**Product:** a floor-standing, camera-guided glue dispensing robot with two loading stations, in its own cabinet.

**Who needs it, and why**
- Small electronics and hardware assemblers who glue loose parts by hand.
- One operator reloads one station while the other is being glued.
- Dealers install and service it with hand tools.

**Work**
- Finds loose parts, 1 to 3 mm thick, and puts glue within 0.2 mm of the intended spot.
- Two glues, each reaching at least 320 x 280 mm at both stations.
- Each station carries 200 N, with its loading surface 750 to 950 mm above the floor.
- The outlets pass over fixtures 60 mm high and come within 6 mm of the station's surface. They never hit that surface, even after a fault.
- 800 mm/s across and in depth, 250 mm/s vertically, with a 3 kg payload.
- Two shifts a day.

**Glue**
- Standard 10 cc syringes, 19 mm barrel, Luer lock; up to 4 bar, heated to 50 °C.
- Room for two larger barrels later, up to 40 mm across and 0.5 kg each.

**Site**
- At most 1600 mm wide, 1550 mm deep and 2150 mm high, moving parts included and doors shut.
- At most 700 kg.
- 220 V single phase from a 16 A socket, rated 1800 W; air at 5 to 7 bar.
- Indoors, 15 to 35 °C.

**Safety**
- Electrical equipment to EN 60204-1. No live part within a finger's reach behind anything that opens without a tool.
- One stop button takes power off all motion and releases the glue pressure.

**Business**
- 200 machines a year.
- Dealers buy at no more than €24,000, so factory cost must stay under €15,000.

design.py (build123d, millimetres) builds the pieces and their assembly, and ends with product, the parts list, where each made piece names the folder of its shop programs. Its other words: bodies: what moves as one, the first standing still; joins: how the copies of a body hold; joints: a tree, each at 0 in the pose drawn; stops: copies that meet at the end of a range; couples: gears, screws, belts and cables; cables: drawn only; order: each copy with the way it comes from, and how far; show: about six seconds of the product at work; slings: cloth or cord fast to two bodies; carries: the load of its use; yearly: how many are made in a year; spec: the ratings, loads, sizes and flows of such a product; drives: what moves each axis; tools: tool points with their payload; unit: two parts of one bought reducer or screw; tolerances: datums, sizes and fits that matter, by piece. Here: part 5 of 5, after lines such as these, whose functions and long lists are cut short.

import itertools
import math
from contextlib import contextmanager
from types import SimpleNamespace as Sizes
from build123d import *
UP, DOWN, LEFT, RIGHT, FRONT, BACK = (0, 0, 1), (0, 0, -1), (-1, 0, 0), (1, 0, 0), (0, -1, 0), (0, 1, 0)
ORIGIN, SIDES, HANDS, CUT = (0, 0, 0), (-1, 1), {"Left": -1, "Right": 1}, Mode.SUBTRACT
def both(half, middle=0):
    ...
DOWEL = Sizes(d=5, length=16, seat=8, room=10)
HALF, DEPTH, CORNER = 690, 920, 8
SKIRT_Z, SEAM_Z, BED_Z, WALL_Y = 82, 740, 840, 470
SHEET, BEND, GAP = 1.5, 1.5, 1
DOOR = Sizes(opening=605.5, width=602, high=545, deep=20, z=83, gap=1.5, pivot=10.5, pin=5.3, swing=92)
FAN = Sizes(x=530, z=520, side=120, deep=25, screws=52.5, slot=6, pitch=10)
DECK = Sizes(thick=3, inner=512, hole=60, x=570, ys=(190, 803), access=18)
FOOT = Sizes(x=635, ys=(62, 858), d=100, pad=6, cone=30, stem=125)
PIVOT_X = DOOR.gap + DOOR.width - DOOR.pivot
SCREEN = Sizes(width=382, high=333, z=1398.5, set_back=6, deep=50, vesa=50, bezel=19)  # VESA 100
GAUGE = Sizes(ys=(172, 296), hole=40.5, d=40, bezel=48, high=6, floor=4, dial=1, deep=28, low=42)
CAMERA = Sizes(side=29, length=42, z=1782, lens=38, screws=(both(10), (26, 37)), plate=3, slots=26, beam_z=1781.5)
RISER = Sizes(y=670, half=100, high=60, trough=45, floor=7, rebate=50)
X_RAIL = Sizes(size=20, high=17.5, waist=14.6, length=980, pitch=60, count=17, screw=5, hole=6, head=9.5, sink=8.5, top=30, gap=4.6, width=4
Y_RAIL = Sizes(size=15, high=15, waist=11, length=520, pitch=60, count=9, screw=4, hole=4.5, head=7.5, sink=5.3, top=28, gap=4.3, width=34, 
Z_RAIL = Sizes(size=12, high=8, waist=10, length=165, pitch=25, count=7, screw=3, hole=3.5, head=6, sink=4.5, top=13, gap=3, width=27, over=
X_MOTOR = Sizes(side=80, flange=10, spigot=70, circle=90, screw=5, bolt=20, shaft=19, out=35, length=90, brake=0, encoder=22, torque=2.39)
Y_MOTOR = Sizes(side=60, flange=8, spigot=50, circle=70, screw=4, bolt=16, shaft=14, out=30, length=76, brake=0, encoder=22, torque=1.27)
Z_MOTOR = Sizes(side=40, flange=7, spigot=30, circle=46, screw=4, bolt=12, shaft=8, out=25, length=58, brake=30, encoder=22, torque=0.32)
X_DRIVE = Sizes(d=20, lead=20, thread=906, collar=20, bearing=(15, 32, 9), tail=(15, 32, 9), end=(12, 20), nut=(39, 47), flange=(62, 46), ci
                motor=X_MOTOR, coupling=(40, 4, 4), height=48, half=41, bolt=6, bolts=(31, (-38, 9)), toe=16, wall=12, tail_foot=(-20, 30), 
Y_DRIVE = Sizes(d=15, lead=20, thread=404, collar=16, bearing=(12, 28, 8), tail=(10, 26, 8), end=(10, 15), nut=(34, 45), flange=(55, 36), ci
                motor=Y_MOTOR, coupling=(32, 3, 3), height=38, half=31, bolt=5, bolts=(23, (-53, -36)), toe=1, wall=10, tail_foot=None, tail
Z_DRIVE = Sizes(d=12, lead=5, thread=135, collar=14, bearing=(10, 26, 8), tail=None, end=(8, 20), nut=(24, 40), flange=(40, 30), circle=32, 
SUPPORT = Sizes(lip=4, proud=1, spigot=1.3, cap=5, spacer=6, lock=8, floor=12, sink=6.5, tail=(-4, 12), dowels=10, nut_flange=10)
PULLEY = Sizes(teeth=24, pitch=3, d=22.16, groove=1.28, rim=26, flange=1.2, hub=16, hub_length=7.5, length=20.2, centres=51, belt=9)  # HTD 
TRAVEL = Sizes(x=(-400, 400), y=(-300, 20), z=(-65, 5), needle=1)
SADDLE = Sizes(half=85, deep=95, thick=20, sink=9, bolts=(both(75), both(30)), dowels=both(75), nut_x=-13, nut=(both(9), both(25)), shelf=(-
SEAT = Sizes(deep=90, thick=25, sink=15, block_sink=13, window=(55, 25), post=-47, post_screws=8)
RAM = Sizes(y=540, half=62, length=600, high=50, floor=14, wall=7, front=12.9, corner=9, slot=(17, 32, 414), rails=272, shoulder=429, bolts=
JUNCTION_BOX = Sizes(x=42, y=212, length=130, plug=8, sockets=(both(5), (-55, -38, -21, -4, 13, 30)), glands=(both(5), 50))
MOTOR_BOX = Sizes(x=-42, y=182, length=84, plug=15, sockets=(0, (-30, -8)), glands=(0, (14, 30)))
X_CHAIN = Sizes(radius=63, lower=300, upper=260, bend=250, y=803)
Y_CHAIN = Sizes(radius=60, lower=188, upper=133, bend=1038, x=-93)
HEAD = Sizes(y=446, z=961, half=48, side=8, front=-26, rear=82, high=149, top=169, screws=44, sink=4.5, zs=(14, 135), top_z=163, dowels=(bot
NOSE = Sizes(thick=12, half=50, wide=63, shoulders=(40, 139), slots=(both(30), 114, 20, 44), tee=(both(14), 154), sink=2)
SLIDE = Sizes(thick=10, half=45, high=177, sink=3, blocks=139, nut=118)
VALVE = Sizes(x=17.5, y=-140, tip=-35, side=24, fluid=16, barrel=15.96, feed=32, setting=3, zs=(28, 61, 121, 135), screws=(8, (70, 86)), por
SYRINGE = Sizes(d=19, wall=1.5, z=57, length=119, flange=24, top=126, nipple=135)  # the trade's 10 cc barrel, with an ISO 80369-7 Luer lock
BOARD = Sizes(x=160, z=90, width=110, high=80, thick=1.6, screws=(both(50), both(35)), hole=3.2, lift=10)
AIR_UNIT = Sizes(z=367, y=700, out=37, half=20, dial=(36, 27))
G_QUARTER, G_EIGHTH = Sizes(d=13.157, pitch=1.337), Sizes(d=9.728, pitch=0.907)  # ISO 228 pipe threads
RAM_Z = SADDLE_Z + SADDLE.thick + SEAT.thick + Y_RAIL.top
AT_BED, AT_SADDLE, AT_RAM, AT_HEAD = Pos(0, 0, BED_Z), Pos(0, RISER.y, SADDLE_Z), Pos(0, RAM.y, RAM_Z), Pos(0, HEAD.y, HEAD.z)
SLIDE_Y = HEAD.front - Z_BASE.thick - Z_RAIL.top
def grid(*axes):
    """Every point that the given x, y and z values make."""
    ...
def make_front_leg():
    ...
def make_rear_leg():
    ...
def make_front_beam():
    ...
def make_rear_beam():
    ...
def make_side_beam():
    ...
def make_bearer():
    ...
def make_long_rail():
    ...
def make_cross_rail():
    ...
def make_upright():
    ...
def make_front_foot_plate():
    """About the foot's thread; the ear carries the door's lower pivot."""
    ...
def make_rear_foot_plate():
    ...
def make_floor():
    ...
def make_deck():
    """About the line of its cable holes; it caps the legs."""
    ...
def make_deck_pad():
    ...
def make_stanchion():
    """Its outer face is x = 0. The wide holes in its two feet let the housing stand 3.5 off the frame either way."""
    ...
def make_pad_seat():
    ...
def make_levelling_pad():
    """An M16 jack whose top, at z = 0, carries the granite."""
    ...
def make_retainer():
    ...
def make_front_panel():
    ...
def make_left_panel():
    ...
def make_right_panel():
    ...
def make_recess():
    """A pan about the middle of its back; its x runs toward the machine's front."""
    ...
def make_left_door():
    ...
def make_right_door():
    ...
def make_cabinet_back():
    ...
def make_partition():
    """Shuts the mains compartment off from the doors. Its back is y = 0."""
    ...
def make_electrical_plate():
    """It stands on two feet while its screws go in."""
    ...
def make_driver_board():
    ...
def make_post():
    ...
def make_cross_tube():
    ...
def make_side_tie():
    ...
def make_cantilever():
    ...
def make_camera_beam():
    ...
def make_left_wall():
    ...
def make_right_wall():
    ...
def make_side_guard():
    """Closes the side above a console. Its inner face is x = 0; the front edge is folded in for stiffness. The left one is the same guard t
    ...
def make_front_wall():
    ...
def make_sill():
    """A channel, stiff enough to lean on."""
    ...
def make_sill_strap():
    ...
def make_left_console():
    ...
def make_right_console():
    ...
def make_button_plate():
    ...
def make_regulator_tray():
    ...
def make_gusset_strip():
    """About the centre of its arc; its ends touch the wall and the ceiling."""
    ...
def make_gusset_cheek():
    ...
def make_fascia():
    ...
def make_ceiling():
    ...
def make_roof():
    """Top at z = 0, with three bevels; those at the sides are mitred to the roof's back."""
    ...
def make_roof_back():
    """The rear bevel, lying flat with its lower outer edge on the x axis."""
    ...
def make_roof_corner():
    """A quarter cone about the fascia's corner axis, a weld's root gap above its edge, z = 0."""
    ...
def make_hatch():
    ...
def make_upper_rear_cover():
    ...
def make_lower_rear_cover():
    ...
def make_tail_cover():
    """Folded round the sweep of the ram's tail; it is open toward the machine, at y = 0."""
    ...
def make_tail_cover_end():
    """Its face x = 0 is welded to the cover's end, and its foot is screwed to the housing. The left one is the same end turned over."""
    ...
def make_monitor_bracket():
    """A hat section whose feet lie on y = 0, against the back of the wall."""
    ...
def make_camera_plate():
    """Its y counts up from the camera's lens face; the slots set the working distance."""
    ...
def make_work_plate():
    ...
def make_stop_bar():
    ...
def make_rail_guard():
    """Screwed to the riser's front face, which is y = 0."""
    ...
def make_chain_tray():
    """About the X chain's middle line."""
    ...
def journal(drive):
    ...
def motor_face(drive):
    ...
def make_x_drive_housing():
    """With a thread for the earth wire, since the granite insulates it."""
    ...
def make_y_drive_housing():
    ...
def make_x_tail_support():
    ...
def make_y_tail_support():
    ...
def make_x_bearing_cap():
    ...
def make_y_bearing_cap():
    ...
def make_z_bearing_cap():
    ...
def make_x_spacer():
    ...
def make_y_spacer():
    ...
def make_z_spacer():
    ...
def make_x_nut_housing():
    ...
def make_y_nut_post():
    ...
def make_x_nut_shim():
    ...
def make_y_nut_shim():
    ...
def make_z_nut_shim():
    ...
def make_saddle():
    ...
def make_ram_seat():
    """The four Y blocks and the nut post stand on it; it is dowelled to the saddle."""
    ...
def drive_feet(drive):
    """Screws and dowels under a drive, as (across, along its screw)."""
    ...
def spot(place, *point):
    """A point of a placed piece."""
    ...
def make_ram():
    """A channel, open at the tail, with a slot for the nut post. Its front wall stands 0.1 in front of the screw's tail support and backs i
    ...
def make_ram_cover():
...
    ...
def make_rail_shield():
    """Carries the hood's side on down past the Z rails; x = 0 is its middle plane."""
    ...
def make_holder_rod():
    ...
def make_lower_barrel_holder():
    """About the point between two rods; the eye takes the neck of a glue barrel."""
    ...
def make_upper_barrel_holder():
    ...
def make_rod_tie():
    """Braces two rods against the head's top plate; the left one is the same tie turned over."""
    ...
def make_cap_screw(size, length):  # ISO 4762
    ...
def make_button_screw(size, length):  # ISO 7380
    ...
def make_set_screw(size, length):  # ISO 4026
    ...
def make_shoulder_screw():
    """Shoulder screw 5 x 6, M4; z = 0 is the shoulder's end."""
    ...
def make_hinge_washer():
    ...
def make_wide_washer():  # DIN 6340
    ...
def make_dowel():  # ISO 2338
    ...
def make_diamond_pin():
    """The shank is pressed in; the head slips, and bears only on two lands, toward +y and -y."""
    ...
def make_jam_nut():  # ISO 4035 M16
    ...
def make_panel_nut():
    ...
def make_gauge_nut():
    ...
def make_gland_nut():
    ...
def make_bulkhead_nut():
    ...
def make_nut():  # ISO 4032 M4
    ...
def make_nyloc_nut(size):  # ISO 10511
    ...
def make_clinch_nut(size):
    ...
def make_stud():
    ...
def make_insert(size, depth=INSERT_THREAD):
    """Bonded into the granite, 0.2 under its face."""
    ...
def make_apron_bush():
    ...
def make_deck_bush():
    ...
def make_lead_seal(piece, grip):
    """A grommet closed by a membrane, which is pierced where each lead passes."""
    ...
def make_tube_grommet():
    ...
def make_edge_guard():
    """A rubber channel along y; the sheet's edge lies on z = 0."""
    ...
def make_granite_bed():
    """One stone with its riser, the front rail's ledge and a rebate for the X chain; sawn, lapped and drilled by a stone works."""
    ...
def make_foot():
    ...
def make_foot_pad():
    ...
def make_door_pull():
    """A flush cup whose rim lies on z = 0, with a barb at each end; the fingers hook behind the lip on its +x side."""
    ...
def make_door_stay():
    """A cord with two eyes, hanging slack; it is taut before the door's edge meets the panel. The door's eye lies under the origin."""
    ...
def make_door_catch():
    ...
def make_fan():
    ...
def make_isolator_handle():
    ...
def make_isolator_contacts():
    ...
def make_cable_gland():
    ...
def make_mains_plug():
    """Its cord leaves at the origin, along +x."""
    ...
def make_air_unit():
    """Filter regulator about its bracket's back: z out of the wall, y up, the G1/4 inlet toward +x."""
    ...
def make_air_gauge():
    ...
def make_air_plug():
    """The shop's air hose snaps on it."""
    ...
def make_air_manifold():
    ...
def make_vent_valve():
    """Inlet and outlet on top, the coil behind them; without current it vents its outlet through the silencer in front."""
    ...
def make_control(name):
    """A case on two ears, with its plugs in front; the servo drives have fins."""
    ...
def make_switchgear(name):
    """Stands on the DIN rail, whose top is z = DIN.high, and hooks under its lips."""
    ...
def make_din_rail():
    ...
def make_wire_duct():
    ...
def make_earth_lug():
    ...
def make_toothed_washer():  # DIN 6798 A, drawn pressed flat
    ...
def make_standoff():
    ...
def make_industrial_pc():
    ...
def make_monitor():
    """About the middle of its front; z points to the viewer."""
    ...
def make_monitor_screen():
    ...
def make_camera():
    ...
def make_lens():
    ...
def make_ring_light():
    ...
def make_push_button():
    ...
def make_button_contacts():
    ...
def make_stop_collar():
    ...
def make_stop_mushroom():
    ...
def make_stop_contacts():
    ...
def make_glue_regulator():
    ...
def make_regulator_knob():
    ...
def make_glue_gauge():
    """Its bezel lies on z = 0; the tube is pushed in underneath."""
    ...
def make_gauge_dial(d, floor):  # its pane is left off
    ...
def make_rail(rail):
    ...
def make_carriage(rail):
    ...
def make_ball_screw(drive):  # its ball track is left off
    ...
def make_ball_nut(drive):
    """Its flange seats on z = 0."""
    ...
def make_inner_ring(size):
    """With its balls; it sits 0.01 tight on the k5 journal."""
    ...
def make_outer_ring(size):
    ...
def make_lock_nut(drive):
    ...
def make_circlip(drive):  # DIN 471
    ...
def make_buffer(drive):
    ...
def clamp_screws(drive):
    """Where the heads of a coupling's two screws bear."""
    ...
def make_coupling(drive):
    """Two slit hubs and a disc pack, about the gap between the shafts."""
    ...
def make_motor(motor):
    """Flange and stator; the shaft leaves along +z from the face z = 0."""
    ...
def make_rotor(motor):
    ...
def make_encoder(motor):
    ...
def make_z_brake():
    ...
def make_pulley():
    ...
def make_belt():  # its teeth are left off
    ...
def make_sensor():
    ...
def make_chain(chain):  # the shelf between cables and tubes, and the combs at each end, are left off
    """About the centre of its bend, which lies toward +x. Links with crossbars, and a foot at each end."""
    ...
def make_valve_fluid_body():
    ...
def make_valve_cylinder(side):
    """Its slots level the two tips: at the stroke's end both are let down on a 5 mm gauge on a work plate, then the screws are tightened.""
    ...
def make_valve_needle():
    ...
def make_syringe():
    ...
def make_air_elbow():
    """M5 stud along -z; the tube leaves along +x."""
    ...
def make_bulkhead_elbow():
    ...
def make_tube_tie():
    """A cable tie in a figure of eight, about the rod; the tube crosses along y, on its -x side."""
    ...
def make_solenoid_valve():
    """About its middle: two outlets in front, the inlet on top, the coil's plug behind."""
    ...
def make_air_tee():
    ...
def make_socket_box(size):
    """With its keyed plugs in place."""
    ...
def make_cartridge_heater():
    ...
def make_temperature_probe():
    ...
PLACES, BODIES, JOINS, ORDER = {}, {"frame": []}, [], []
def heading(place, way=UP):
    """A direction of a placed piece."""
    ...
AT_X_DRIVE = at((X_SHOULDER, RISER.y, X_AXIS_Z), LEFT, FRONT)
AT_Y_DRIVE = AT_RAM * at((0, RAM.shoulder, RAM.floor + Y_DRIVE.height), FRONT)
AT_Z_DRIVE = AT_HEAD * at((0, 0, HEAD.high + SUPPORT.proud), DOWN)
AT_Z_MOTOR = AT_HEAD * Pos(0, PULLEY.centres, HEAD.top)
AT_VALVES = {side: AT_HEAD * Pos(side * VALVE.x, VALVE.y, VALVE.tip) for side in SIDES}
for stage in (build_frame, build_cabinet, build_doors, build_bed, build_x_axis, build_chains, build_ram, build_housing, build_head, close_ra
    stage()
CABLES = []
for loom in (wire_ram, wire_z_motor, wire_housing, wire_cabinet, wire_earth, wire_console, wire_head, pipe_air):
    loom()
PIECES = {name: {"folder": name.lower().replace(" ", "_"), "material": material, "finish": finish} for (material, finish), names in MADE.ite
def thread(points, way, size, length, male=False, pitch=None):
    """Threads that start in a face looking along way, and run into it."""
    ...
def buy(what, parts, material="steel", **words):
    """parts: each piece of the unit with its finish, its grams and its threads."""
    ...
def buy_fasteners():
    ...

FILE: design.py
def buy_cabinet():
    barrel = thread([ORIGIN], UP, 22, 15, True, 1)
    inlet = thread(grid(AIR_UNIT.half, 0, AIR_UNIT.out), RIGHT, G_QUARTER.d, 11, pitch=G_QUARTER.pitch)
    gauge_port = thread(grid(0, 0, AIR_UNIT.out + AIR_UNIT.half), UP, G_EIGHTH.d, 9, pitch=G_EIGHTH.pitch)
    buy("granite machine bed 1000 x 900 x 100 with riser, lapped to grade 0", {"Granite bed": ("#2c2d31 paint", 267000)}, "granite")
    buy("levelling foot M16 x 100, base 100, 15 kN", {"Foot": ("chrome", 700, thread(grid(0, 0, FOOT.stem), UP, 16, FOOT.stem - FOOT.cone - 10, True)), "Foot pad": ("black rubber", 55)})
    buy("snap-in flush pull 112 x 42 with a 9 mm finger lip", {"Door pull": ("#6f767c plastic", 22)}, "ABS")
    buy("braided polyester cord 3 mm with two crimped eyes, 2 kN", {"Door stay": ("black plastic", 7)}, "cord", flexible=True)
    buy("magnetic catch 46 x 14, 4 kg", {"Door catch": ("white plastic", 25)}, "ABS")
    buy("fan 120 x 25, 24 V 4 W", {"Fan": ("black plastic", 160, thread(grid(both(FAN.screws), both(FAN.screws), 0), DOWN, 4, FAN.deep))}, "PBT-GF30")
    buy("main switch 22 mm, rotary isolator, 2 poles, 230 V 20 A", {"Isolator handle": ("red plastic", 50, barrel), "Isolator contacts": ("dark grey plastic", 130)}, "PA6")
    buy("cable gland M20 x 1.5 with strain relief", {"Cable gland": ("black plastic", 10, thread([ORIGIN], UP, 20, 9, True, 1.5))}, "PA6")
    buy("mains plug 250 V 16 A with earth, moulded on its cord of 3 x 1.5 mm2", {"Mains plug": ("black plastic", 45)}, "PVC")
    buy("filter regulator G1/4 with gauge port and bracket, 10 bar", {"Air unit": ("black plastic", 220, inlet + gauge_port)}, "aluminium A380")
    buy("pressure gauge 40 mm, back entry G1/8, 10 bar",
        {"Air gauge": ("black paint", 57, thread([ORIGIN], UP, G_EIGHTH.d, 7, True, G_EIGHTH.pitch)), "Air gauge dial": ("white paint", 3)})
    buy("quick coupling plug DN 7.2, G1/4", {"Air plug": ("nickel", 22, thread([ORIGIN], UP, G_QUARTER.d, 9, True, G_QUARTER.pitch))}, "brass C360")
    buy("push-in air manifold, 4 ports, 6 mm", {"Air manifold": ("aluminium", 110)}, "aluminium 6061-T6")
    buy("precision air regulator for panel mounting, 0 to 4 bar",
        {"Glue regulator": ("aluminium", 130, thread([ORIGIN], DOWN, 22, 8, True, 1)), "Regulator knob": ("#9a9c9e plastic", 9)}, "aluminium A380")
    buy("panel pressure gauge 40 mm, 0 to 4 bar, for 4 mm tube", {"Glue gauge": ("chrome", 60, thread([ORIGIN], UP, GAUGE.d, 10, True, 1.5)), "Gauge dial": ("white paint", 4)})
    buy("3/2 solenoid valve, direct acting, normally closed, 0 to 7 bar, 24 V 2.5 W, with suppressor and silencer", {"Vent valve": ("aluminium", 70)}, "aluminium 6061-T6")
    buy("industrial push button 22 mm, momentary, 1 NO, 24 V", {"Push button": ("black plastic", 20, barrel), "Button contacts": ("dark grey plastic", 25)}, "PA6")
    buy("emergency stop button 22 mm, mushroom 40, 2 NC, 24 V",
        {"Stop collar": ("#e0b324 plastic", 20, barrel), "Stop mushroom": ("#c8202a plastic", 15), "Stop contacts": ("dark grey plastic", 35)}, "PA6")
    buy("17 inch monitor, VESA 100, 230 V 25 W",
        {"Monitor": ("black plastic", 2100, thread(grid(both(SCREEN.vesa), both(SCREEN.vesa), -SCREEN.deep), DOWN, 4, 10)), "Monitor screen": ("#2a2830 plastic", 700)}, "ABS")
    buy("GigE camera 5 megapixels, sensor 7.2 x 5.4, C-mount, PoE 3 W",
        {"Camera": ("black paint", 90, thread([(x, CAMERA.side / 2, z) for x, z in grid(*CAMERA.screws)], BACK, 3, 6) + thread([ORIGIN], DOWN, 25.4, 6, pitch=0.8))}, "aluminium A380")
    buy("C-mount lens 12 mm", {"Lens": ("black paint", 50, thread([ORIGIN], DOWN, 25.4, 4, True, 0.8))}, "aluminium 6061-T6")
    buy("LED ring light 70 mm, 24 V 6 W", {"Ring light": ("#8d9094 paint", 110)}, "aluminium 6061-T6")
    stopping = "with safe torque off and dynamic brake"
    for piece, what, finish, grams in (
            ("X servo drive", "AC servo drive 230 V 750 W, 15 A peak, " + stopping, "dark grey plastic", 1500), ("Y servo drive", "AC servo drive 230 V 400 W, 9 A peak, " + stopping, "dark grey plastic", 1000),
            ("Z servo drive", "AC servo drive 230 V 100 W, 4 A peak, " + stopping, "dark grey plastic", 800), ("Motion controller", "motion controller, 4 axes, 16 in, 16 out, 24 V 8 W", "black paint", 600),
            ("Power supply", "enclosed power supply 230 V to 24 V 8.8 A with fuse", "aluminium", 660), ("Mains filter", "mains filter 250 V 16 A", "zinc steel", 260),
            ("Circuit breaker", "circuit breaker 2 poles C16 230 V", "white plastic", 230), ("Terminal strip", "DIN terminal strip, 9 ways of 2.5 mm2 and 28 of 1.5 mm2", "grey plastic", 220),
            ("Fuse block", "DIN fuse terminal block, 8 ways, 5 x 20 fuses of 0.5 to 2 A, 24 V", "grey plastic", 130),
            ("Contactor", "contactor 18 A with mirror contact, coil 24 V", "light grey plastic", 480), ("Safety relay", "safety relay, 2 channels, 4 safe contacts, feedback loop, 24 V", "yellow plastic", 300),
            ("Temperature controller", "DIN temperature controller for Pt100 with over-temperature cut-out contact 3 A, RS-485, 24 V", "black plastic", 130),
            ("Solid state relay", "DIN solid state relay 24 V 5 A", "black plastic", 180), ("Wire duct", "slotted wiring duct 60 x 80", "grey plastic", 480)):
        buy(what, {piece: (finish, grams)}, "PC-ABS V0" if "plastic" in finish else "steel")
    buy("industrial PC with two GigE ports with PoE (IEEE 802.3af), wall-mount case, 230 V 250 W", {"Industrial PC": ("dark grey paint", 9000)})
    buy("DIN rail 35 x 7.5", {"DIN rail": ("zinc steel", 220)})
    buy("ring terminal M4 for the earth wire, 2.5 mm2", {"Earth lug": ("tin", 1.5)}, "copper")
    buy("toothed lock washer DIN 6798 A 4.3", {"Toothed washer": ("zinc steel", 0.2)}, "spring steel")
    buy("hexagon standoff M3 x 10, male and female", {"Standoff": ("brass", 2, thread([ORIGIN], UP, 3, 6, True) + thread(grid(0, 0, BOARD.lift), UP, 3, 7.5))}, "brass C360")


def buy_axis(axis, rail, drive, watts, bearings, grams):
    """grams: rail, block, stator, rotor."""
    motor, (bore, outside, width) = drive.motor, drive.bearing
    guide = f"profile rail and carriage {'miniature ' if rail.size < 15 else ''}{rail.size}, {rail.length} long, {rail.rating} kN"
    buy(guide, {f"{axis} rail": ("steel", grams[0]), f"{axis} block": ("steel", grams[1], thread(grid(*map(both, rail.holes), rail.top), UP, rail.screw, rail.deep))})
    buy(f"ground ball screw {drive.d} x {drive.lead}, C5, with flanged nut, collar and machined ends",
        {f"{axis} ball screw": ("steel",), f"{axis} ball nut": ("steel",)})
    PIECES[f"{axis} ball screw"]["threads"] = thread(grid(0, 0, -journal(drive)), DOWN, bore, SUPPORT.lock + 4, True, 1)
    buy(f"bearing lock nut M{bore} x 1", {f"{axis} lock nut": ("blackened steel", bore + 2, thread([ORIGIN], DOWN, bore, SUPPORT.lock, pitch=1))})
    buy(f"angular contact ball bearing {bearings[0]}, {bore} x {outside} x {width}, sealed", {f"{axis} bearing {ring} ring": ("steel",) for ring in ("outer", "inner")})
    buy(f"urethane stop ring {drive.collar + 2} x {drive.buffer[0]} x {drive.buffer[1]}, 90 Shore A", {f"{axis} buffer": ("black rubber",)}, "TPU")
    servo = f"AC servo motor {motor.side} mm, 230 V {watts} W, {motor.torque} N m, 3000 rpm, 17 bit encoder" + (", 24 V brake 0.32 N m" if motor.brake else "")
    buy(servo, {f"{axis} motor": ("black paint", grams[2]), f"{axis} rotor": ("steel", grams[3]), f"{axis} encoder": ("black plastic", 2 * motor.side - 20),
                **({"Z brake": ("black paint", 200)} if motor.brake else {})})
    if drive.tail:
        buy(f"sealed deep groove ball bearing {' x '.join(map(str, drive.tail))}, type {bearings[1]}-2RS", {f"{axis} tail {ring} ring": ("steel",) for ring in ("outer", "inner")})
        buy(f"external circlip DIN 471 {drive.tail[0]} x 1", {f"{axis} circlip": ("blackened steel",)}, "spring steel", flexible=True)
        hubs = thread([(x, -0.5, z) for x, _, z in clamp_screws(drive)], BACK, drive.coupling[2], 9)
        buy(f"disc coupling {drive.coupling[0]}, clamp hubs {motor.shaft} and {drive.end[0]}", {f"{axis} coupling": ("aluminium", 3 * drive.coupling[0], hubs)}, "aluminium 7075-T6")

def buy_head():
    hub = [t for way in (RIGHT, BACK) for t in thread([Vector(way) * PULLEY.hub / 2 + (0, 0, PULLEY.hub_length / 2)], way, 4, 4)]
    buy("timing pulley HTD 3M, 24 teeth, bore 8", {"Pulley": ("aluminium", 16, hub)}, "aluminium 6061-T6")
    buy("timing belt HTD 3M, 9 wide, endless, 174 long", {"Belt": ("black rubber", 4)}, "rubber CR")
    for axis, chain in (("X", X_CHAIN), ("Y", Y_CHAIN)):
        buy(f"cable chain 18 x 45, R{chain.radius}, with shelf, end brackets and tie combs", {f"{axis} chain": ("black plastic", chain.lower + chain.upper)}, "PA6", flexible=True)
    neck = grid(0, 0, VALVE.zs[1])
    cylinders = {f"{hand} valve cylinder": ("black paint", 90, thread(neck, DOWN, 8, 7, pitch=0.75) + thread(grid(side * VALVE.side / 2, 0, VALVE.ports), (side, 0, 0), 5, 4)) for hand, side in HANDS.items()}
    buy("needle dispensing valve with pneumatic cylinder, bore 16, stroke 1, 6 bar, slotted mounting holes",
        {**cylinders, "Valve fluid body": ("stainless steel", 55, thread(neck, DOWN, 8, 6, True, 0.75)), "Valve needle": ("stainless steel", 8)}, "stainless steel 303")
    buy("inductive proximity sensor, home and limit switch, 4 mm range on aluminium, 24 V", {"Limit sensor": ("black plastic", 10)}, "PBT-GF30")
    buy("glue syringe 10 cc, barrel 19, with Luer lock and bayonet air cap", {"Syringe": ("white plastic", 22)}, "PP")
    buy("push-in elbow M5, 4 mm tube", {"Air elbow": ("nickel", 5, thread([ORIGIN], UP, 5, 3.5, True))}, "brass C360")
    buy("push-in bulkhead elbow M12 x 1, 4 mm tube", {"Bulkhead elbow": ("nickel", 14, thread([ORIGIN], UP, 12, 7, True, 1))}, "brass C360")
    buy("nylon tie, 100 long and 2.5 wide, closed in a figure of eight", {"Tube tie": ("black plastic", 0.3)}, "PA66", flexible=True)
    buy("5/2 solenoid valve, 24 V 2.5 W, with push-in fittings", {"Solenoid valve": ("aluminium", 80)}, "aluminium 6061-T6")
    buy("push-in tee 6 to 4 mm with mounting ears", {"Air tee": ("black plastic", 12)}, "PBT-GF30")
    buy("sensor and actuator junction box, 12 keyed M8 sockets with plugs, 24 V", {"Junction box": ("black plastic", 110)}, "PA6")
    buy("connector box with keyed power and encoder sockets and their plugs, 250 V 5 A", {"Motor socket box": ("black plastic", 70)}, "PA6-GF30 V0")
    buy("nozzle heater, 6 mm cartridge 20 long with rear lead, 24 V 40 W", {"Cartridge heater": ("stainless steel", 4)}, "stainless steel 304")
    buy("screw-in temperature sensor Pt100, M3", {"Temperature probe": ("stainless steel", 1, thread([ORIGIN], UP, 3, 5, True))}, "stainless steel 304")


buy_fasteners()
buy_cabinet()
buy_axis("X", X_RAIL, X_DRIVE, 750, (7002, 6002), (2170, 300, 1950, 710))
buy_axis("Y", Y_RAIL, Y_DRIVE, 400, (7001, 6000), (750, 180, 880, 320))
buy_axis("Z", Z_RAIL, Z_DRIVE, 100, (7000, None), (107, 34, 330, 110))
buy_head()


def copies(name, piece):
    return [place * piece for place in PLACES[name]]


if __name__ == "__main__":
    assembly = Compound(children=[
        *copies("Front leg", make_front_leg()),  # Front leg
        *copies("Rear leg", make_rear_leg()),  # Rear leg
        *copies("Front beam", make_front_beam()),  # Front beam
        *copies("Rear beam", make_rear_beam()),  # Rear beam
        *copies("Side beam", make_side_beam()),  # Side beam
        *copies("Bearer", make_bearer()),  # Bearer
        *copies("Long rail", make_long_rail()),  # Long rail
        *copies("Cross rail", make_cross_rail()),  # Cross rail
        *copies("Upright", make_upright()),  # Upright
        *copies("Front foot plate", make_front_foot_plate()),  # Front foot plate
        *copies("Rear foot plate", make_rear_foot_plate()),  # Rear foot plate
        *copies("Deck", make_deck()),  # Deck
        *copies("Deck pad", make_deck_pad()),  # Deck pad
        *copies("Stanchion", make_stanchion()),  # Stanchion
        *copies("Pad seat", make_pad_seat()),  # Pad seat
        *copies("Post", make_post()),  # Post
        *copies("Cross tube", make_cross_tube()),  # Cross tube
        *copies("Side tie", make_side_tie()),  # Side tie
        *copies("Cantilever", make_cantilever()),  # Cantilever
        *copies("Camera beam", make_camera_beam()),  # Camera beam
        *copies("Sill strap", make_sill_strap()),  # Sill strap
        *copies("Floor", make_floor()),  # Floor
        *copies("Front panel", make_front_panel()),  # Front panel
        *copies("Left panel", make_left_panel()),  # Left panel
        *copies("Right panel", make_right_panel()),  # Right panel
        *copies("Recess", make_recess()),  # Recess
        *copies("Left door", make_left_door()),  # Left door
        *copies("Right door", make_right_door()),  # Right door
        *copies("Cabinet back", make_cabinet_back()),  # Cabinet back
        *copies("Left wall", make_left_wall()),  # Left wall
        *copies("Right wall", make_right_wall()),  # Right wall
        *copies("Front wall", make_front_wall()),  # Front wall
        *copies("Sill", make_sill()),  # Sill
        *copies("Left console", make_left_console()),  # Left console
        *copies("Right console", make_right_console()),  # Right console
        *copies("Gusset strip", make_gusset_strip()),  # Gusset strip
        *copies("Gusset cheek", make_gusset_cheek()),  # Gusset cheek
        *copies("Fascia", make_fascia()),  # Fascia
        *copies("Ceiling", make_ceiling()),  # Ceiling
        *copies("Roof", make_roof()),  # Roof
        *copies("Roof back", make_roof_back()),  # Roof back
        *copies("Roof corner", make_roof_corner()),  # Roof corner
        *copies("Hatch", make_hatch()),  # Hatch
        *copies("Upper rear cover", make_upper_rear_cover()),  # Upper rear cover
        *copies("Lower rear cover", make_lower_rear_cover()),  # Lower rear cover
        *copies("Side guard", make_side_guard()),  # Side guard
        *copies("Tail cover", make_tail_cover()),  # Tail cover
        *copies("Tail cover end", make_tail_cover_end()),  # Tail cover end
        *copies("Monitor bracket", make_monitor_bracket()),  # Monitor bracket
        *copies("Partition", make_partition()),  # Partition
        *copies("Rail guard", make_rail_guard()),  # Rail guard
        *copies("Chain tray", make_chain_tray()),  # Chain tray
        *copies("Chain shelf", make_chain_shelf()),  # Chain shelf
        *copies("Chain angle", make_chain_angle()),  # Chain angle
        *copies("Camera plate", make_camera_plate()),  # Camera plate
        *copies("Retainer", make_retainer()),  # Retainer
        *copies("Levelling pad", make_levelling_pad()),  # Levelling pad
        *copies("X bearing cap", make_x_bearing_cap()),  # X bearing cap
        *copies("Y bearing cap", make_y_bearing_cap()),  # Y bearing cap
        *copies("Z bearing cap", make_z_bearing_cap()),  # Z bearing cap
        *copies("X spacer", make_x_spacer()),  # X spacer
        *copies("Y spacer", make_y_spacer()),  # Y spacer
        *copies("Z spacer", make_z_spacer()),  # Z spacer
        *copies("Electrical plate", make_electrical_plate()),  # Electrical plate
        *copies("Button plate", make_button_plate()),  # Button plate
        *copies("Regulator tray", make_regulator_tray()),  # Regulator tray
        *copies("X nut shim", make_x_nut_shim()),  # X nut shim
        *copies("Y nut shim", make_y_nut_shim()),  # Y nut shim
        *copies("Z nut shim", make_z_nut_shim()),  # Z nut shim
        *copies("Holder rod", make_holder_rod()),  # Holder rod
        *copies("Ram cover", make_ram_cover()),  # Ram cover
        *copies("Head hood", make_head_hood()),  # Head hood
        *copies("Rail shield", make_rail_shield()),  # Rail shield
        *copies("Work plate", make_work_plate()),  # Work plate
        *copies("X drive housing", make_x_drive_housing()),  # X drive housing
        *copies("Y drive housing", make_y_drive_housing()),  # Y drive housing
        *copies("X tail support", make_x_tail_support()),  # X tail support
        *copies("Y tail support", make_y_tail_support()),  # Y tail support
        *copies("X nut housing", make_x_nut_housing()),  # X nut housing
        *copies("Y nut post", make_y_nut_post()),  # Y nut post
        *copies("Saddle", make_saddle()),  # Saddle
        *copies("Ram seat", make_ram_seat()),  # Ram seat
        *copies("Ram", make_ram()),  # Ram
        *copies("Nose plate", make_nose_plate()),  # Nose plate
        *copies("Head cheek", make_head_cheek()),  # Head cheek
        *copies("Head top", make_head_top()),  # Head top
        *copies("Z motor plate", make_z_motor_plate()),  # Z motor plate
        *copies("Z base", make_z_base()),  # Z base
        *copies("Z stop", make_z_stop()),  # Z stop
        *copies("Z nut bracket", make_z_nut_bracket()),  # Z nut bracket
        *copies("Z slide", make_z_slide()),  # Z slide
        *copies("Valve holder", make_valve_holder()),  # Valve holder
        *copies("Lower barrel holder", make_lower_barrel_holder()),  # Lower barrel holder
        *copies("Upper barrel holder", make_upper_barrel_holder()),  # Upper barrel holder
        *copies("Rod tie", make_rod_tie()),  # Rod tie
        *copies("Stop bar", make_stop_bar()),  # Stop bar
        *copies("Heater block", make_heater_block()),  # Heater block
        *copies("Driver board", make_driver_board()),  # Driver board
        *copies("Button screw M4x6", make_button_screw(4, 6)),  # Button screw M4x6
        *copies("Cap screw M8x16", make_cap_screw(8, 16)),  # Cap screw M8x16
        *copies("Cap screw M8x20", make_cap_screw(8, 20)),  # Cap screw M8x20
        *copies("Cap screw M5x20", make_cap_screw(5, 20)),  # Cap screw M5x20
        *copies("Cap screw M3x10", make_cap_screw(3, 10)),  # Cap screw M3x10
        *copies("Cap screw M4x12", make_cap_screw(4, 12)),  # Cap screw M4x12
        *copies("Cap screw M6x20", make_cap_screw(6, 20)),  # Cap screw M6x20
        *copies("Button screw M4x8", make_button_screw(4, 8)),  # Button screw M4x8
        *copies("Cap screw M5x16", make_cap_screw(5, 16)),  # Cap screw M5x16
        *copies("Button screw M5x12", make_button_screw(5, 12)),  # Button screw M5x12
        *copies("Cap screw M5x16 with thread lock", make_cap_screw(5, 16)),  # Cap screw M5x16 with thread lock
        *copies("Cap screw M4x20", make_cap_screw(4, 20)),  # Cap screw M4x20
        *copies("Cap screw M4x16", make_cap_screw(4, 16)),  # Cap screw M4x16
        *copies("Cap screw M5x40", make_cap_screw(5, 40)),  # Cap screw M5x40
        *copies("Button screw M3x8", make_button_screw(3, 8)),  # Button screw M3x8
        *copies("Button screw M4x12", make_button_screw(4, 12)),  # Button screw M4x12
        *copies("Button screw M3x6", make_button_screw(3, 6)),  # Button screw M3x6
        *copies("Button screw M5x8", make_button_screw(5, 8)),  # Button screw M5x8
        *copies("Set screw M4x4 with thread lock", make_set_screw(4, 4)),  # Set screw M4x4 with thread lock
        *copies("Cap screw M3x20", make_cap_screw(3, 20)),  # Cap screw M3x20
        *copies("Set screw M3x5 with thread lock", make_set_screw(3, 5)),  # Set screw M3x5 with thread lock
        *copies("Cap screw M3x30", make_cap_screw(3, 30)),  # Cap screw M3x30
        *copies("Button screw M4x10", make_button_screw(4, 10)),  # Button screw M4x10
        *copies("Button screw M4x8 with thread lock", make_button_screw(4, 8)),  # Button screw M4x8 with thread lock
        *copies("Dowel", make_dowel()),  # Dowel
        *copies("Jam nut", make_jam_nut()),  # Jam nut
        *copies("Hinge washer", make_hinge_washer()),  # Hinge washer
        *copies("Wide washer", make_wide_washer()),  # Wide washer
        *copies("Nut", make_nut()),  # Nut
        *copies("Nyloc nut M4", make_nyloc_nut(4)),  # Nyloc nut M4
        *copies("Nyloc nut M5", make_nyloc_nut(5)),  # Nyloc nut M5
        *copies("Clinch nut M3", make_clinch_nut(3)),  # Clinch nut M3
        *copies("Clinch nut M4", make_clinch_nut(4)),  # Clinch nut M4
        *copies("Stud", make_stud()),  # Stud
        *copies("Diamond pin", make_diamond_pin()),  # Diamond pin
        *copies("Hinge pin", make_shoulder_screw()),  # Hinge pin
        *copies("Cover pin", make_shoulder_screw()),  # Cover pin
        *copies("Panel nut", make_panel_nut()),  # Panel nut
        *copies("Gauge nut", make_gauge_nut()),  # Gauge nut
        *copies("Gland nut", make_gland_nut()),  # Gland nut
        *copies("Bulkhead nut", make_bulkhead_nut()),  # Bulkhead nut
        *copies("Insert M3", make_insert(3)),  # Insert M3
        *copies("Insert M5", make_insert(5)),  # Insert M5
        *copies("Insert M6", make_insert(6)),  # Insert M6
        *copies("Insert M8", make_insert(8)),  # Insert M8
        *copies("Dowel bush", make_insert(DOWEL.d, DOWEL.seat)),  # Dowel bush
        *copies("Apron bush", make_apron_bush()),  # Apron bush
        *copies("Edge guard", make_edge_guard()),  # Edge guard
        *copies("Deck bush", make_deck_bush()),  # Deck bush
        *copies("Left deck seal", make_lead_seal("Left deck seal", DECK.thick)),  # Left deck seal
        *copies("Right deck seal", make_lead_seal("Right deck seal", DECK.thick)),  # Right deck seal
        *copies("Left partition seal", make_lead_seal("Left partition seal", SHEET)),  # Left partition seal
        *copies("Right partition seal", make_lead_seal("Right partition seal", SHEET)),  # Right partition seal
        *copies("Tube grommet", make_tube_grommet()),  # Tube grommet
        *copies("Granite bed", make_granite_bed()),  # Granite bed
        *copies("Foot", make_foot()),  # Foot
        *copies("Foot pad", make_foot_pad()),  # Foot pad
        *copies("Door pull", make_door_pull()),  # Door pull
        *copies("Door stay", make_door_stay()),  # Door stay
        *copies("Door catch", make_door_catch()),  # Door catch
        *copies("Fan", make_fan()),  # Fan
        *copies("Isolator handle", make_isolator_handle()),  # Isolator handle
        *copies("Isolator contacts", make_isolator_contacts()),  # Isolator contacts
        *copies("Cable gland", make_cable_gland()),  # Cable gland
        *copies("Mains plug", make_mains_plug()),  # Mains plug
        *copies("Air unit", make_air_unit()),  # Air unit
        *copies("Air gauge", make_air_gauge()),  # Air gauge
        *copies("Air gauge dial", make_gauge_dial(*AIR_UNIT.dial)),  # Air gauge dial
        *copies("Air plug", make_air_plug()),  # Air plug
        *copies("Air manifold", make_air_manifold()),  # Air manifold
        *copies("Vent valve", make_vent_valve()),  # Vent valve
        *copies("Glue regulator", make_glue_regulator()),  # Glue regulator
        *copies("Regulator knob", make_regulator_knob()),  # Regulator knob
        *copies("Glue gauge", make_glue_gauge()),  # Glue gauge
        *copies("Gauge dial", make_gauge_dial(GAUGE.d, GAUGE.floor)),  # Gauge dial
        *copies("Push button", make_push_button()),  # Push button
        *copies("Button contacts", make_button_contacts()),  # Button contacts
        *copies("Stop collar", make_stop_collar()),  # Stop collar
        *copies("Stop mushroom", make_stop_mushroom()),  # Stop mushroom
        *copies("Stop contacts", make_stop_contacts()),  # Stop contacts
        *copies("Monitor", make_monitor()),  # Monitor
        *copies("Monitor screen", make_monitor_screen()),  # Monitor screen
        *copies("Camera", make_camera()),  # Camera
        *copies("Lens", make_lens()),  # Lens
        *copies("Ring light", make_ring_light()),  # Ring light
        *copies("X servo drive", make_control("X servo drive")),  # X servo drive
        *copies("Y servo drive", make_control("Y servo drive")),  # Y servo drive
        *copies("Z servo drive", make_control("Z servo drive")),  # Z servo drive
        *copies("Motion controller", make_control("Motion controller")),  # Motion controller
        *copies("Power supply", make_control("Power supply")),  # Power supply
        *copies("Mains filter", make_control("Mains filter")),  # Mains filter
        *copies("Circuit breaker", make_switchgear("Circuit breaker")),  # Circuit breaker
        *copies("Terminal strip", make_switchgear("Terminal strip")),  # Terminal strip
        *copies("Fuse block", make_switchgear("Fuse block")),  # Fuse block
        *copies("Contactor", make_switchgear("Contactor")),  # Contactor
        *copies("Safety relay", make_switchgear("Safety relay")),  # Safety relay
        *copies("Temperature controller", make_switchgear("Temperature controller")),  # Temperature controller
        *copies("Solid state relay", make_switchgear("Solid state relay")),  # Solid state relay
        *copies("Wire duct", make_wire_duct()),  # Wire duct
        *copies("Industrial PC", make_industrial_pc()),  # Industrial PC
        *copies("DIN rail", make_din_rail()),  # DIN rail
        *copies("Earth lug", make_earth_lug()),  # Earth lug
        *copies("Toothed washer", make_toothed_washer()),  # Toothed washer
        *copies("Standoff", make_standoff()),  # Standoff
        *copies("X rail", make_rail(X_RAIL)),  # X rail
        *copies("X block", make_carriage(X_RAIL)),  # X block
        *copies("X ball screw", make_ball_screw(X_DRIVE)),  # X ball screw
        *copies("X ball nut", make_ball_nut(X_DRIVE)),  # X ball nut
        *copies("X lock nut", make_lock_nut(X_DRIVE)),  # X lock nut
        *copies("X bearing outer ring", make_outer_ring(X_DRIVE.bearing)),  # X bearing outer ring
        *copies("X bearing inner ring", make_inner_ring(X_DRIVE.bearing)),  # X bearing inner ring
        *copies("X buffer", make_buffer(X_DRIVE)),  # X buffer
        *copies("X motor", make_motor(X_MOTOR)),  # X motor
        *copies("X rotor", make_rotor(X_MOTOR)),  # X rotor
        *copies("X encoder", make_encoder(X_MOTOR)),  # X encoder
        *copies("X tail outer ring", make_outer_ring(X_DRIVE.tail)),  # X tail outer ring
        *copies("X tail inner ring", make_inner_ring(X_DRIVE.tail)),  # X tail inner ring
        *copies("X circlip", make_circlip(X_DRIVE)),  # X circlip
        *copies("X coupling", make_coupling(X_DRIVE)),  # X coupling
        *copies("Y rail", make_rail(Y_RAIL)),  # Y rail
        *copies("Y block", make_carriage(Y_RAIL)),  # Y block
        *copies("Y ball screw", make_ball_screw(Y_DRIVE)),  # Y ball screw
        *copies("Y ball nut", make_ball_nut(Y_DRIVE)),  # Y ball nut
        *copies("Y lock nut", make_lock_nut(Y_DRIVE)),  # Y lock nut
        *copies("Y bearing outer ring", make_outer_ring(Y_DRIVE.bearing)),  # Y bearing outer ring
        *copies("Y bearing inner ring", make_inner_ring(Y_DRIVE.bearing)),  # Y bearing inner ring
        *copies("Y buffer", make_buffer(Y_DRIVE)),  # Y buffer
        *copies("Y motor", make_motor(Y_MOTOR)),  # Y motor
        *copies("Y rotor", make_rotor(Y_MOTOR)),  # Y rotor
        *copies("Y encoder", make_encoder(Y_MOTOR)),  # Y encoder
        *copies("Y tail outer ring", make_outer_ring(Y_DRIVE.tail)),  # Y tail outer ring
        *copies("Y tail inner ring", make_inner_ring(Y_DRIVE.tail)),  # Y tail inner ring
        *copies("Y circlip", make_circlip(Y_DRIVE)),  # Y circlip
        *copies("Y coupling", make_coupling(Y_DRIVE)),  # Y coupling
        *copies("Z rail", make_rail(Z_RAIL)),  # Z rail
        *copies("Z block", make_carriage(Z_RAIL)),  # Z block
        *copies("Z ball screw", make_ball_screw(Z_DRIVE)),  # Z ball screw
        *copies("Z ball nut", make_ball_nut(Z_DRIVE)),  # Z ball nut
        *copies("Z lock nut", make_lock_nut(Z_DRIVE)),  # Z lock nut
        *copies("Z bearing outer ring", make_outer_ring(Z_DRIVE.bearing)),  # Z bearing outer ring
        *copies("Z bearing inner ring", make_inner_ring(Z_DRIVE.bearing)),  # Z bearing inner ring
        *copies("Z buffer", make_buffer(Z_DRIVE)),  # Z buffer
        *copies("Z motor", make_motor(Z_MOTOR)),  # Z motor
        *copies("Z rotor", make_rotor(Z_MOTOR)),  # Z rotor
        *copies("Z encoder", make_encoder(Z_MOTOR)),  # Z encoder
        *copies("Z brake", make_z_brake()),  # Z brake
        *copies("Pulley", make_pulley()),  # Pulley
        *copies("Belt", make_belt()),  # Belt
        *copies("X chain", make_chain(X_CHAIN)),  # X chain
        *copies("Y chain", make_chain(Y_CHAIN)),  # Y chain
        *copies("Left valve cylinder", make_valve_cylinder(-1)),  # Left valve cylinder
        *copies("Right valve cylinder", make_valve_cylinder(1)),  # Right valve cylinder
        *copies("Valve fluid body", make_valve_fluid_body()),  # Valve fluid body
        *copies("Valve needle", make_valve_needle()),  # Valve needle
        *copies("Limit sensor", make_sensor()),  # Limit sensor
        *copies("Syringe", make_syringe()),  # Syringe
        *copies("Air elbow", make_air_elbow()),  # Air elbow
        *copies("Bulkhead elbow", make_bulkhead_elbow()),  # Bulkhead elbow
        *copies("Tube tie", make_tube_tie()),  # Tube tie
        *copies("Solenoid valve", make_solenoid_valve()),  # Solenoid valve
        *copies("Air tee", make_air_tee()),  # Air tee
        *copies("Junction box", make_socket_box(JUNCTION_BOX)),  # Junction box
        *copies("Motor socket box", make_socket_box(MOTOR_BOX)),  # Motor socket box
        *copies("Cartridge heater", make_cartridge_heater()),  # Cartridge heater
        *copies("Temperature probe", make_temperature_probe()),  # Temperature probe
    ])

SCREW_AXES = (  # joint, drive, where it stands, the body that carries it, the screw's sense of turning, mm a second
    ("x", X_DRIVE, AT_X_DRIVE, "frame", 1, 800), ("y", Y_DRIVE, AT_Y_DRIVE, "ram", -1, 800), ("z", Z_DRIVE, AT_Z_DRIVE, "ram", 1, 250))
SCREW_EFFICIENCY, OVERLOAD, GLUE_CELSIUS, IN_SEAT = 0.9, 3, 50, DOWEL.seat / 2


def thrust(drive):
    return int(2000 * math.pi * drive.motor.torque * SCREW_EFFICIENCY / drive.lead)


def dowelled(datum, points, bores=(), backing=()):
    """Dowel holes are reamed H7 and held in place to the face that seats, and to a backing face; bearing seats and motor pilots are bored H7, in line within 0.04."""
    return {"general": "ISO 2768-mK", "datums": [datum, *backing],
            "features": [{"at": point, "size": "H7", "position": 0.05} for point in points] + [{"at": (0, 0, z), "d": d, "size": "H7", "position": 0.04, "ra": 0.8} for d, z in bores]}


def drive_tolerances(axis, drive, backing=()):
    foot, tail = -drive.height, sum(SUPPORT.tail) / 2
    return {f"{axis} drive housing": dowelled((0, foot, -SUPPORT.dowels), grid(both(SUPPORT.dowels), foot + IN_SEAT, -SUPPORT.dowels),
                                              [(drive.bearing[1], -drive.bearing[2]), (drive.motor.spigot, motor_face(drive) + drive.wall / 2)]),
            f"{axis} tail support": dowelled((0, foot, 0), grid(both(SUPPORT.dowels), foot + IN_SEAT, tail), [(drive.tail[1], tail)], backing)}


def bead(hand, x, y, dx, dy):
    """Over a plate, down to 5.5 above it and just over the parts, a bead from one valve, and up again."""
    needle = lambda lift: {"move": {f"{hand} needle": lift}, "seconds": 0.1}
    return [{"move": {"x": x, "y": y}, "seconds": 0.8}, {"move": {"z": TRAVEL.z[0] + 0.5}, "seconds": 0.35}, needle(TRAVEL.needle),
            {"move": {"x": x + dx}, "seconds": 0.5}, {"move": {"y": y + dy}, "seconds": 0.5}, {"move": {"x": x}, "seconds": 0.5}, needle(0), {"move": {"z": 0}, "seconds": 0.35}]


product = {
    "name": "Twin-station vision glue dispensing robot",
    "yearly": 200,
    "pieces": PIECES,
    "bodies": BODIES,
    "joins": JOINS,
    "joints": [
        {"name": "x", "type": "slide", "on": "frame", "moves": "saddle", "at": (0, RISER.y - X_RAIL.apart, BED_Z + RISER.high + X_RAIL.high / 2), "axis": RIGHT, "range": TRAVEL.x},
        {"name": "y", "type": "slide", "on": "saddle", "moves": "ram", "at": (Y_RAIL.apart, RISER.y, RAM_Z - Y_RAIL.high / 2), "axis": BACK, "range": TRAVEL.y},
        {"name": "z", "type": "slide", "on": "ram", "moves": "slide", "at": spot(AT_HEAD, Z_RAIL.apart, SLIDE_Y + Z_RAIL.high, SLIDE.blocks), "axis": UP, "range": TRAVEL.z},
        *({"name": f"{axis} screw", "type": "hinge", "on": carrier, "moves": f"{axis} screw", "at": spot(frame, 0, 0, -drive.bearing[2]), "axis": heading(frame)} for axis, drive, frame, carrier, *_ in SCREW_AXES),
        {"name": "z rotor", "type": "hinge", "on": "ram", "moves": "z rotor", "at": spot(AT_Z_MOTOR, *ORIGIN), "axis": DOWN},
        *({"name": f"{hand.lower()} needle", "type": "slide", "on": "slide", "moves": f"{hand.lower()} needle", "at": spot(AT_VALVES[side], 0, 0, VALVE.zs[1]), "axis": UP, "range": (0, TRAVEL.needle)}
          for hand, side in HANDS.items()),
        *({"name": f"{hand.lower()} door", "type": "hinge", "on": "frame", "moves": f"{hand.lower()} door", "at": (side * PIVOT_X, DOOR.pivot, DOOR.z), "axis": (0, 0, side), "range": (0, DOOR.swing)}
          for hand, side in HANDS.items()),
    ],
    "stops": [{"joint": f"{hand.lower()} door", "at": 0, "between": [f"{hand} door-1", f"Door catch-{k}"]} for k, hand in enumerate(HANDS, 1)],
    "couples": [
        *({"follows": f"{axis} screw", "drive": axis, "ratio": sense * 360 / drive.lead, "between": [f"{axis.upper()} ball screw-1", f"{axis.upper()} ball nut-1"], "unit": True}
          for axis, drive, _, _, sense, _ in SCREW_AXES),
        {"follows": "z rotor", "drive": "z screw", "between": ["Pulley-2", "Pulley-1"], "belt": "Belt-1"},
    ],
    "drives": [
        *({"joint": axis, "by": [f"{axis.upper()} motor-1", f"{axis.upper()} rotor-1"], "rated": thrust(drive), "peak": OVERLOAD * thrust(drive), "speed": speed, "brake": drive.motor.brake > 0}
          for axis, drive, *_, speed in SCREW_AXES),
        *({"joint": f"{hand.lower()} needle", "by": [f"{hand} valve cylinder-1", f"Valve needle-{k}"], "rated": 100, "peak": 100, "speed": 100} for k, hand in enumerate(HANDS, 1)),
    ],
    "tools": [{"on": "Valve fluid body-1", "at": spot(AT_VALVES[-1], *ORIGIN), "payload_kg": 3}],
    "slings": [["X chain-1", "frame", "saddle"], ["Y chain-1", "saddle", "ram"], ["Door stay-1", "left door", "frame"], ["Door stay-2", "right door", "frame"]],
    # 220 V, 16 A, in 1.5 mm2: plug, gland, isolator, C16 breaker, filter, terminal strip; from there to the PC (1.1 A), the monitor (0.1 A), the 24 V supply (1 A)
    #   and, through the contactor, the X, Y and Z servo drives (6.7, 3.6 and 0.9 A at rated power, efficiency 0.85, power factor 0.6): 13.4 A in all.
    # 24 V, 8.8 A, from the power supply through the fuse block: each heater (1.7 A, through its solid state relay) on 2 A; safety relay on 2 A; motion controller
    #   on 1 A; temperature controllers, fans, sensors and buttons on 0.5 A each. Safe 24 V, 1.5 A, from the safety relay: contactor coil, driver board, vent valves.
    # Each heater's current runs from its fuse through its temperature controller's cut-out contact to the solid state relay. The contact opens at 80 C,
    #   on a broken probe and without supply, so it also stops a heater whose relay has failed closed.
    # Each servo drive (15, 9 and 4 A peak) has a motor cable (1, 0.75 and 0.5 mm2), an encoder cable, a pulse cable from the controller and a two-channel
    #   torque-off lead from the safety relay; the Z motor's cable also carries the brake's two cores. Y and Z cables run through both chains.
    # The driver board switches two solenoid valves (0.1 A each), the Z brake (0.3 A) and two ring lights (0.5 A); the controller switches two vent valves (0.1 A each).
    # Two cables run from the terminal strip through both chains to the junction box: six cores of 0.34 mm2 for heaters and solenoids, twelve of 0.14 for the Pt100
    #   probes, three Y sensors and two Z sensors. Three X sensors and three buttons go straight to the controller's inputs, and the temperature controllers to its
    #   RS-485 port, so that they are set on the screen; cameras, monitor and controller go to the PC, whose PoE ports feed the cameras.
    # Leads to sensors, heaters and solenoids have two or three cores in one sheath
    # The stop button opens both channels of the safety relay: the drives lose torque and short their motors to brake them, the contactor drops, the needles shut,
    #   the syringes vent and the Z brake closes. The fourth button resets it, but only if the contactor's mirror contact has closed.
    # The ram's tail sweeps 250 behind the housing, inside a fixed cover, so the rear needs no fence and no gate switch.
    "cables": CABLES,
    "order": ORDER,
    "show": [*bead("left", -330, -250, 200, 200), *bead("right", 330, -50, -200, -200), {"move": {"x": 0, "y": 0}, "seconds": 0.8}],
    "carries": [{"on": ["Work plate-1", "Work plate-2"], "newtons": 200}],
    "tolerances": {
        "Saddle": dowelled((0, 0, SADDLE.thick), grid(SADDLE.dowels, 0, SADDLE.thick - IN_SEAT)),
        "Ram seat": dowelled((0, SEAT.deep / 2, 0), grid(SADDLE.dowels, 0, IN_SEAT)),
        "Ram": dowelled((0, RAM.front, 0), [(x, RAM.shoulder - z, RAM.floor - IN_SEAT) for x, z in drive_feet(Y_DRIVE)[1]] + grid(RAM.dowels[0], IN_SEAT, RAM.dowels[1]),
                        backing=grid(0, RAM.front, (RAM.floor + RAM.high) / 2)),
        "Nose plate": dowelled((0, NOSE.thick, RAM_RISE), grid(RAM.dowels[0], NOSE.thick - IN_SEAT, RAM_RISE + RAM.dowels[1]) + grid(HEAD.dowels[0], IN_SEAT, HEAD.dowels[1])),
        "Head top": dowelled((0, -HEAD.front, -IN_SEAT), grid(HEAD.dowels[0], (-HEAD.front - IN_SEAT, IN_SEAT - HEAD.rear), HEAD.high + SUPPORT.proud - HEAD.dowels[1]),
                             [(Z_DRIVE.bearing[1], -Z_DRIVE.bearing[2])]),
        "Z base": dowelled((0, 0, HEAD.high), grid(HEAD.dowels[0], -IN_SEAT, HEAD.dowels[1])),
        **drive_tolerances("X", X_DRIVE),
        **drive_tolerances("Y", Y_DRIVE, grid(Y_DRIVE.bolts[0], 0, SUPPORT.tail[1])),
    },
    "spec": {
        "size": [2 * HALF, None, 1950], "volts": 220, "watts": 1800,
        "grams": 610000,
        "hot": {"Cartridge heater-1": GLUE_CELSIUS, "Cartridge heater-2": GLUE_CELSIUS},  # the blocks' set point; the cartridges run a little hotter
        "flows": [{"of": "glue", "bar": 4, "in": spot(AT_VALVES[side], 0, VALVE.feed, SYRINGE.z + SYRINGE.top), "out": spot(AT_VALVES[side], 0, 0, 1), "bore": 0.5,
                   "open": {f"{hand.lower()} needle": TRAVEL.needle}, "shut": {f"{hand.lower()} needle": 0}} for hand, side in HANDS.items()],
    },
}
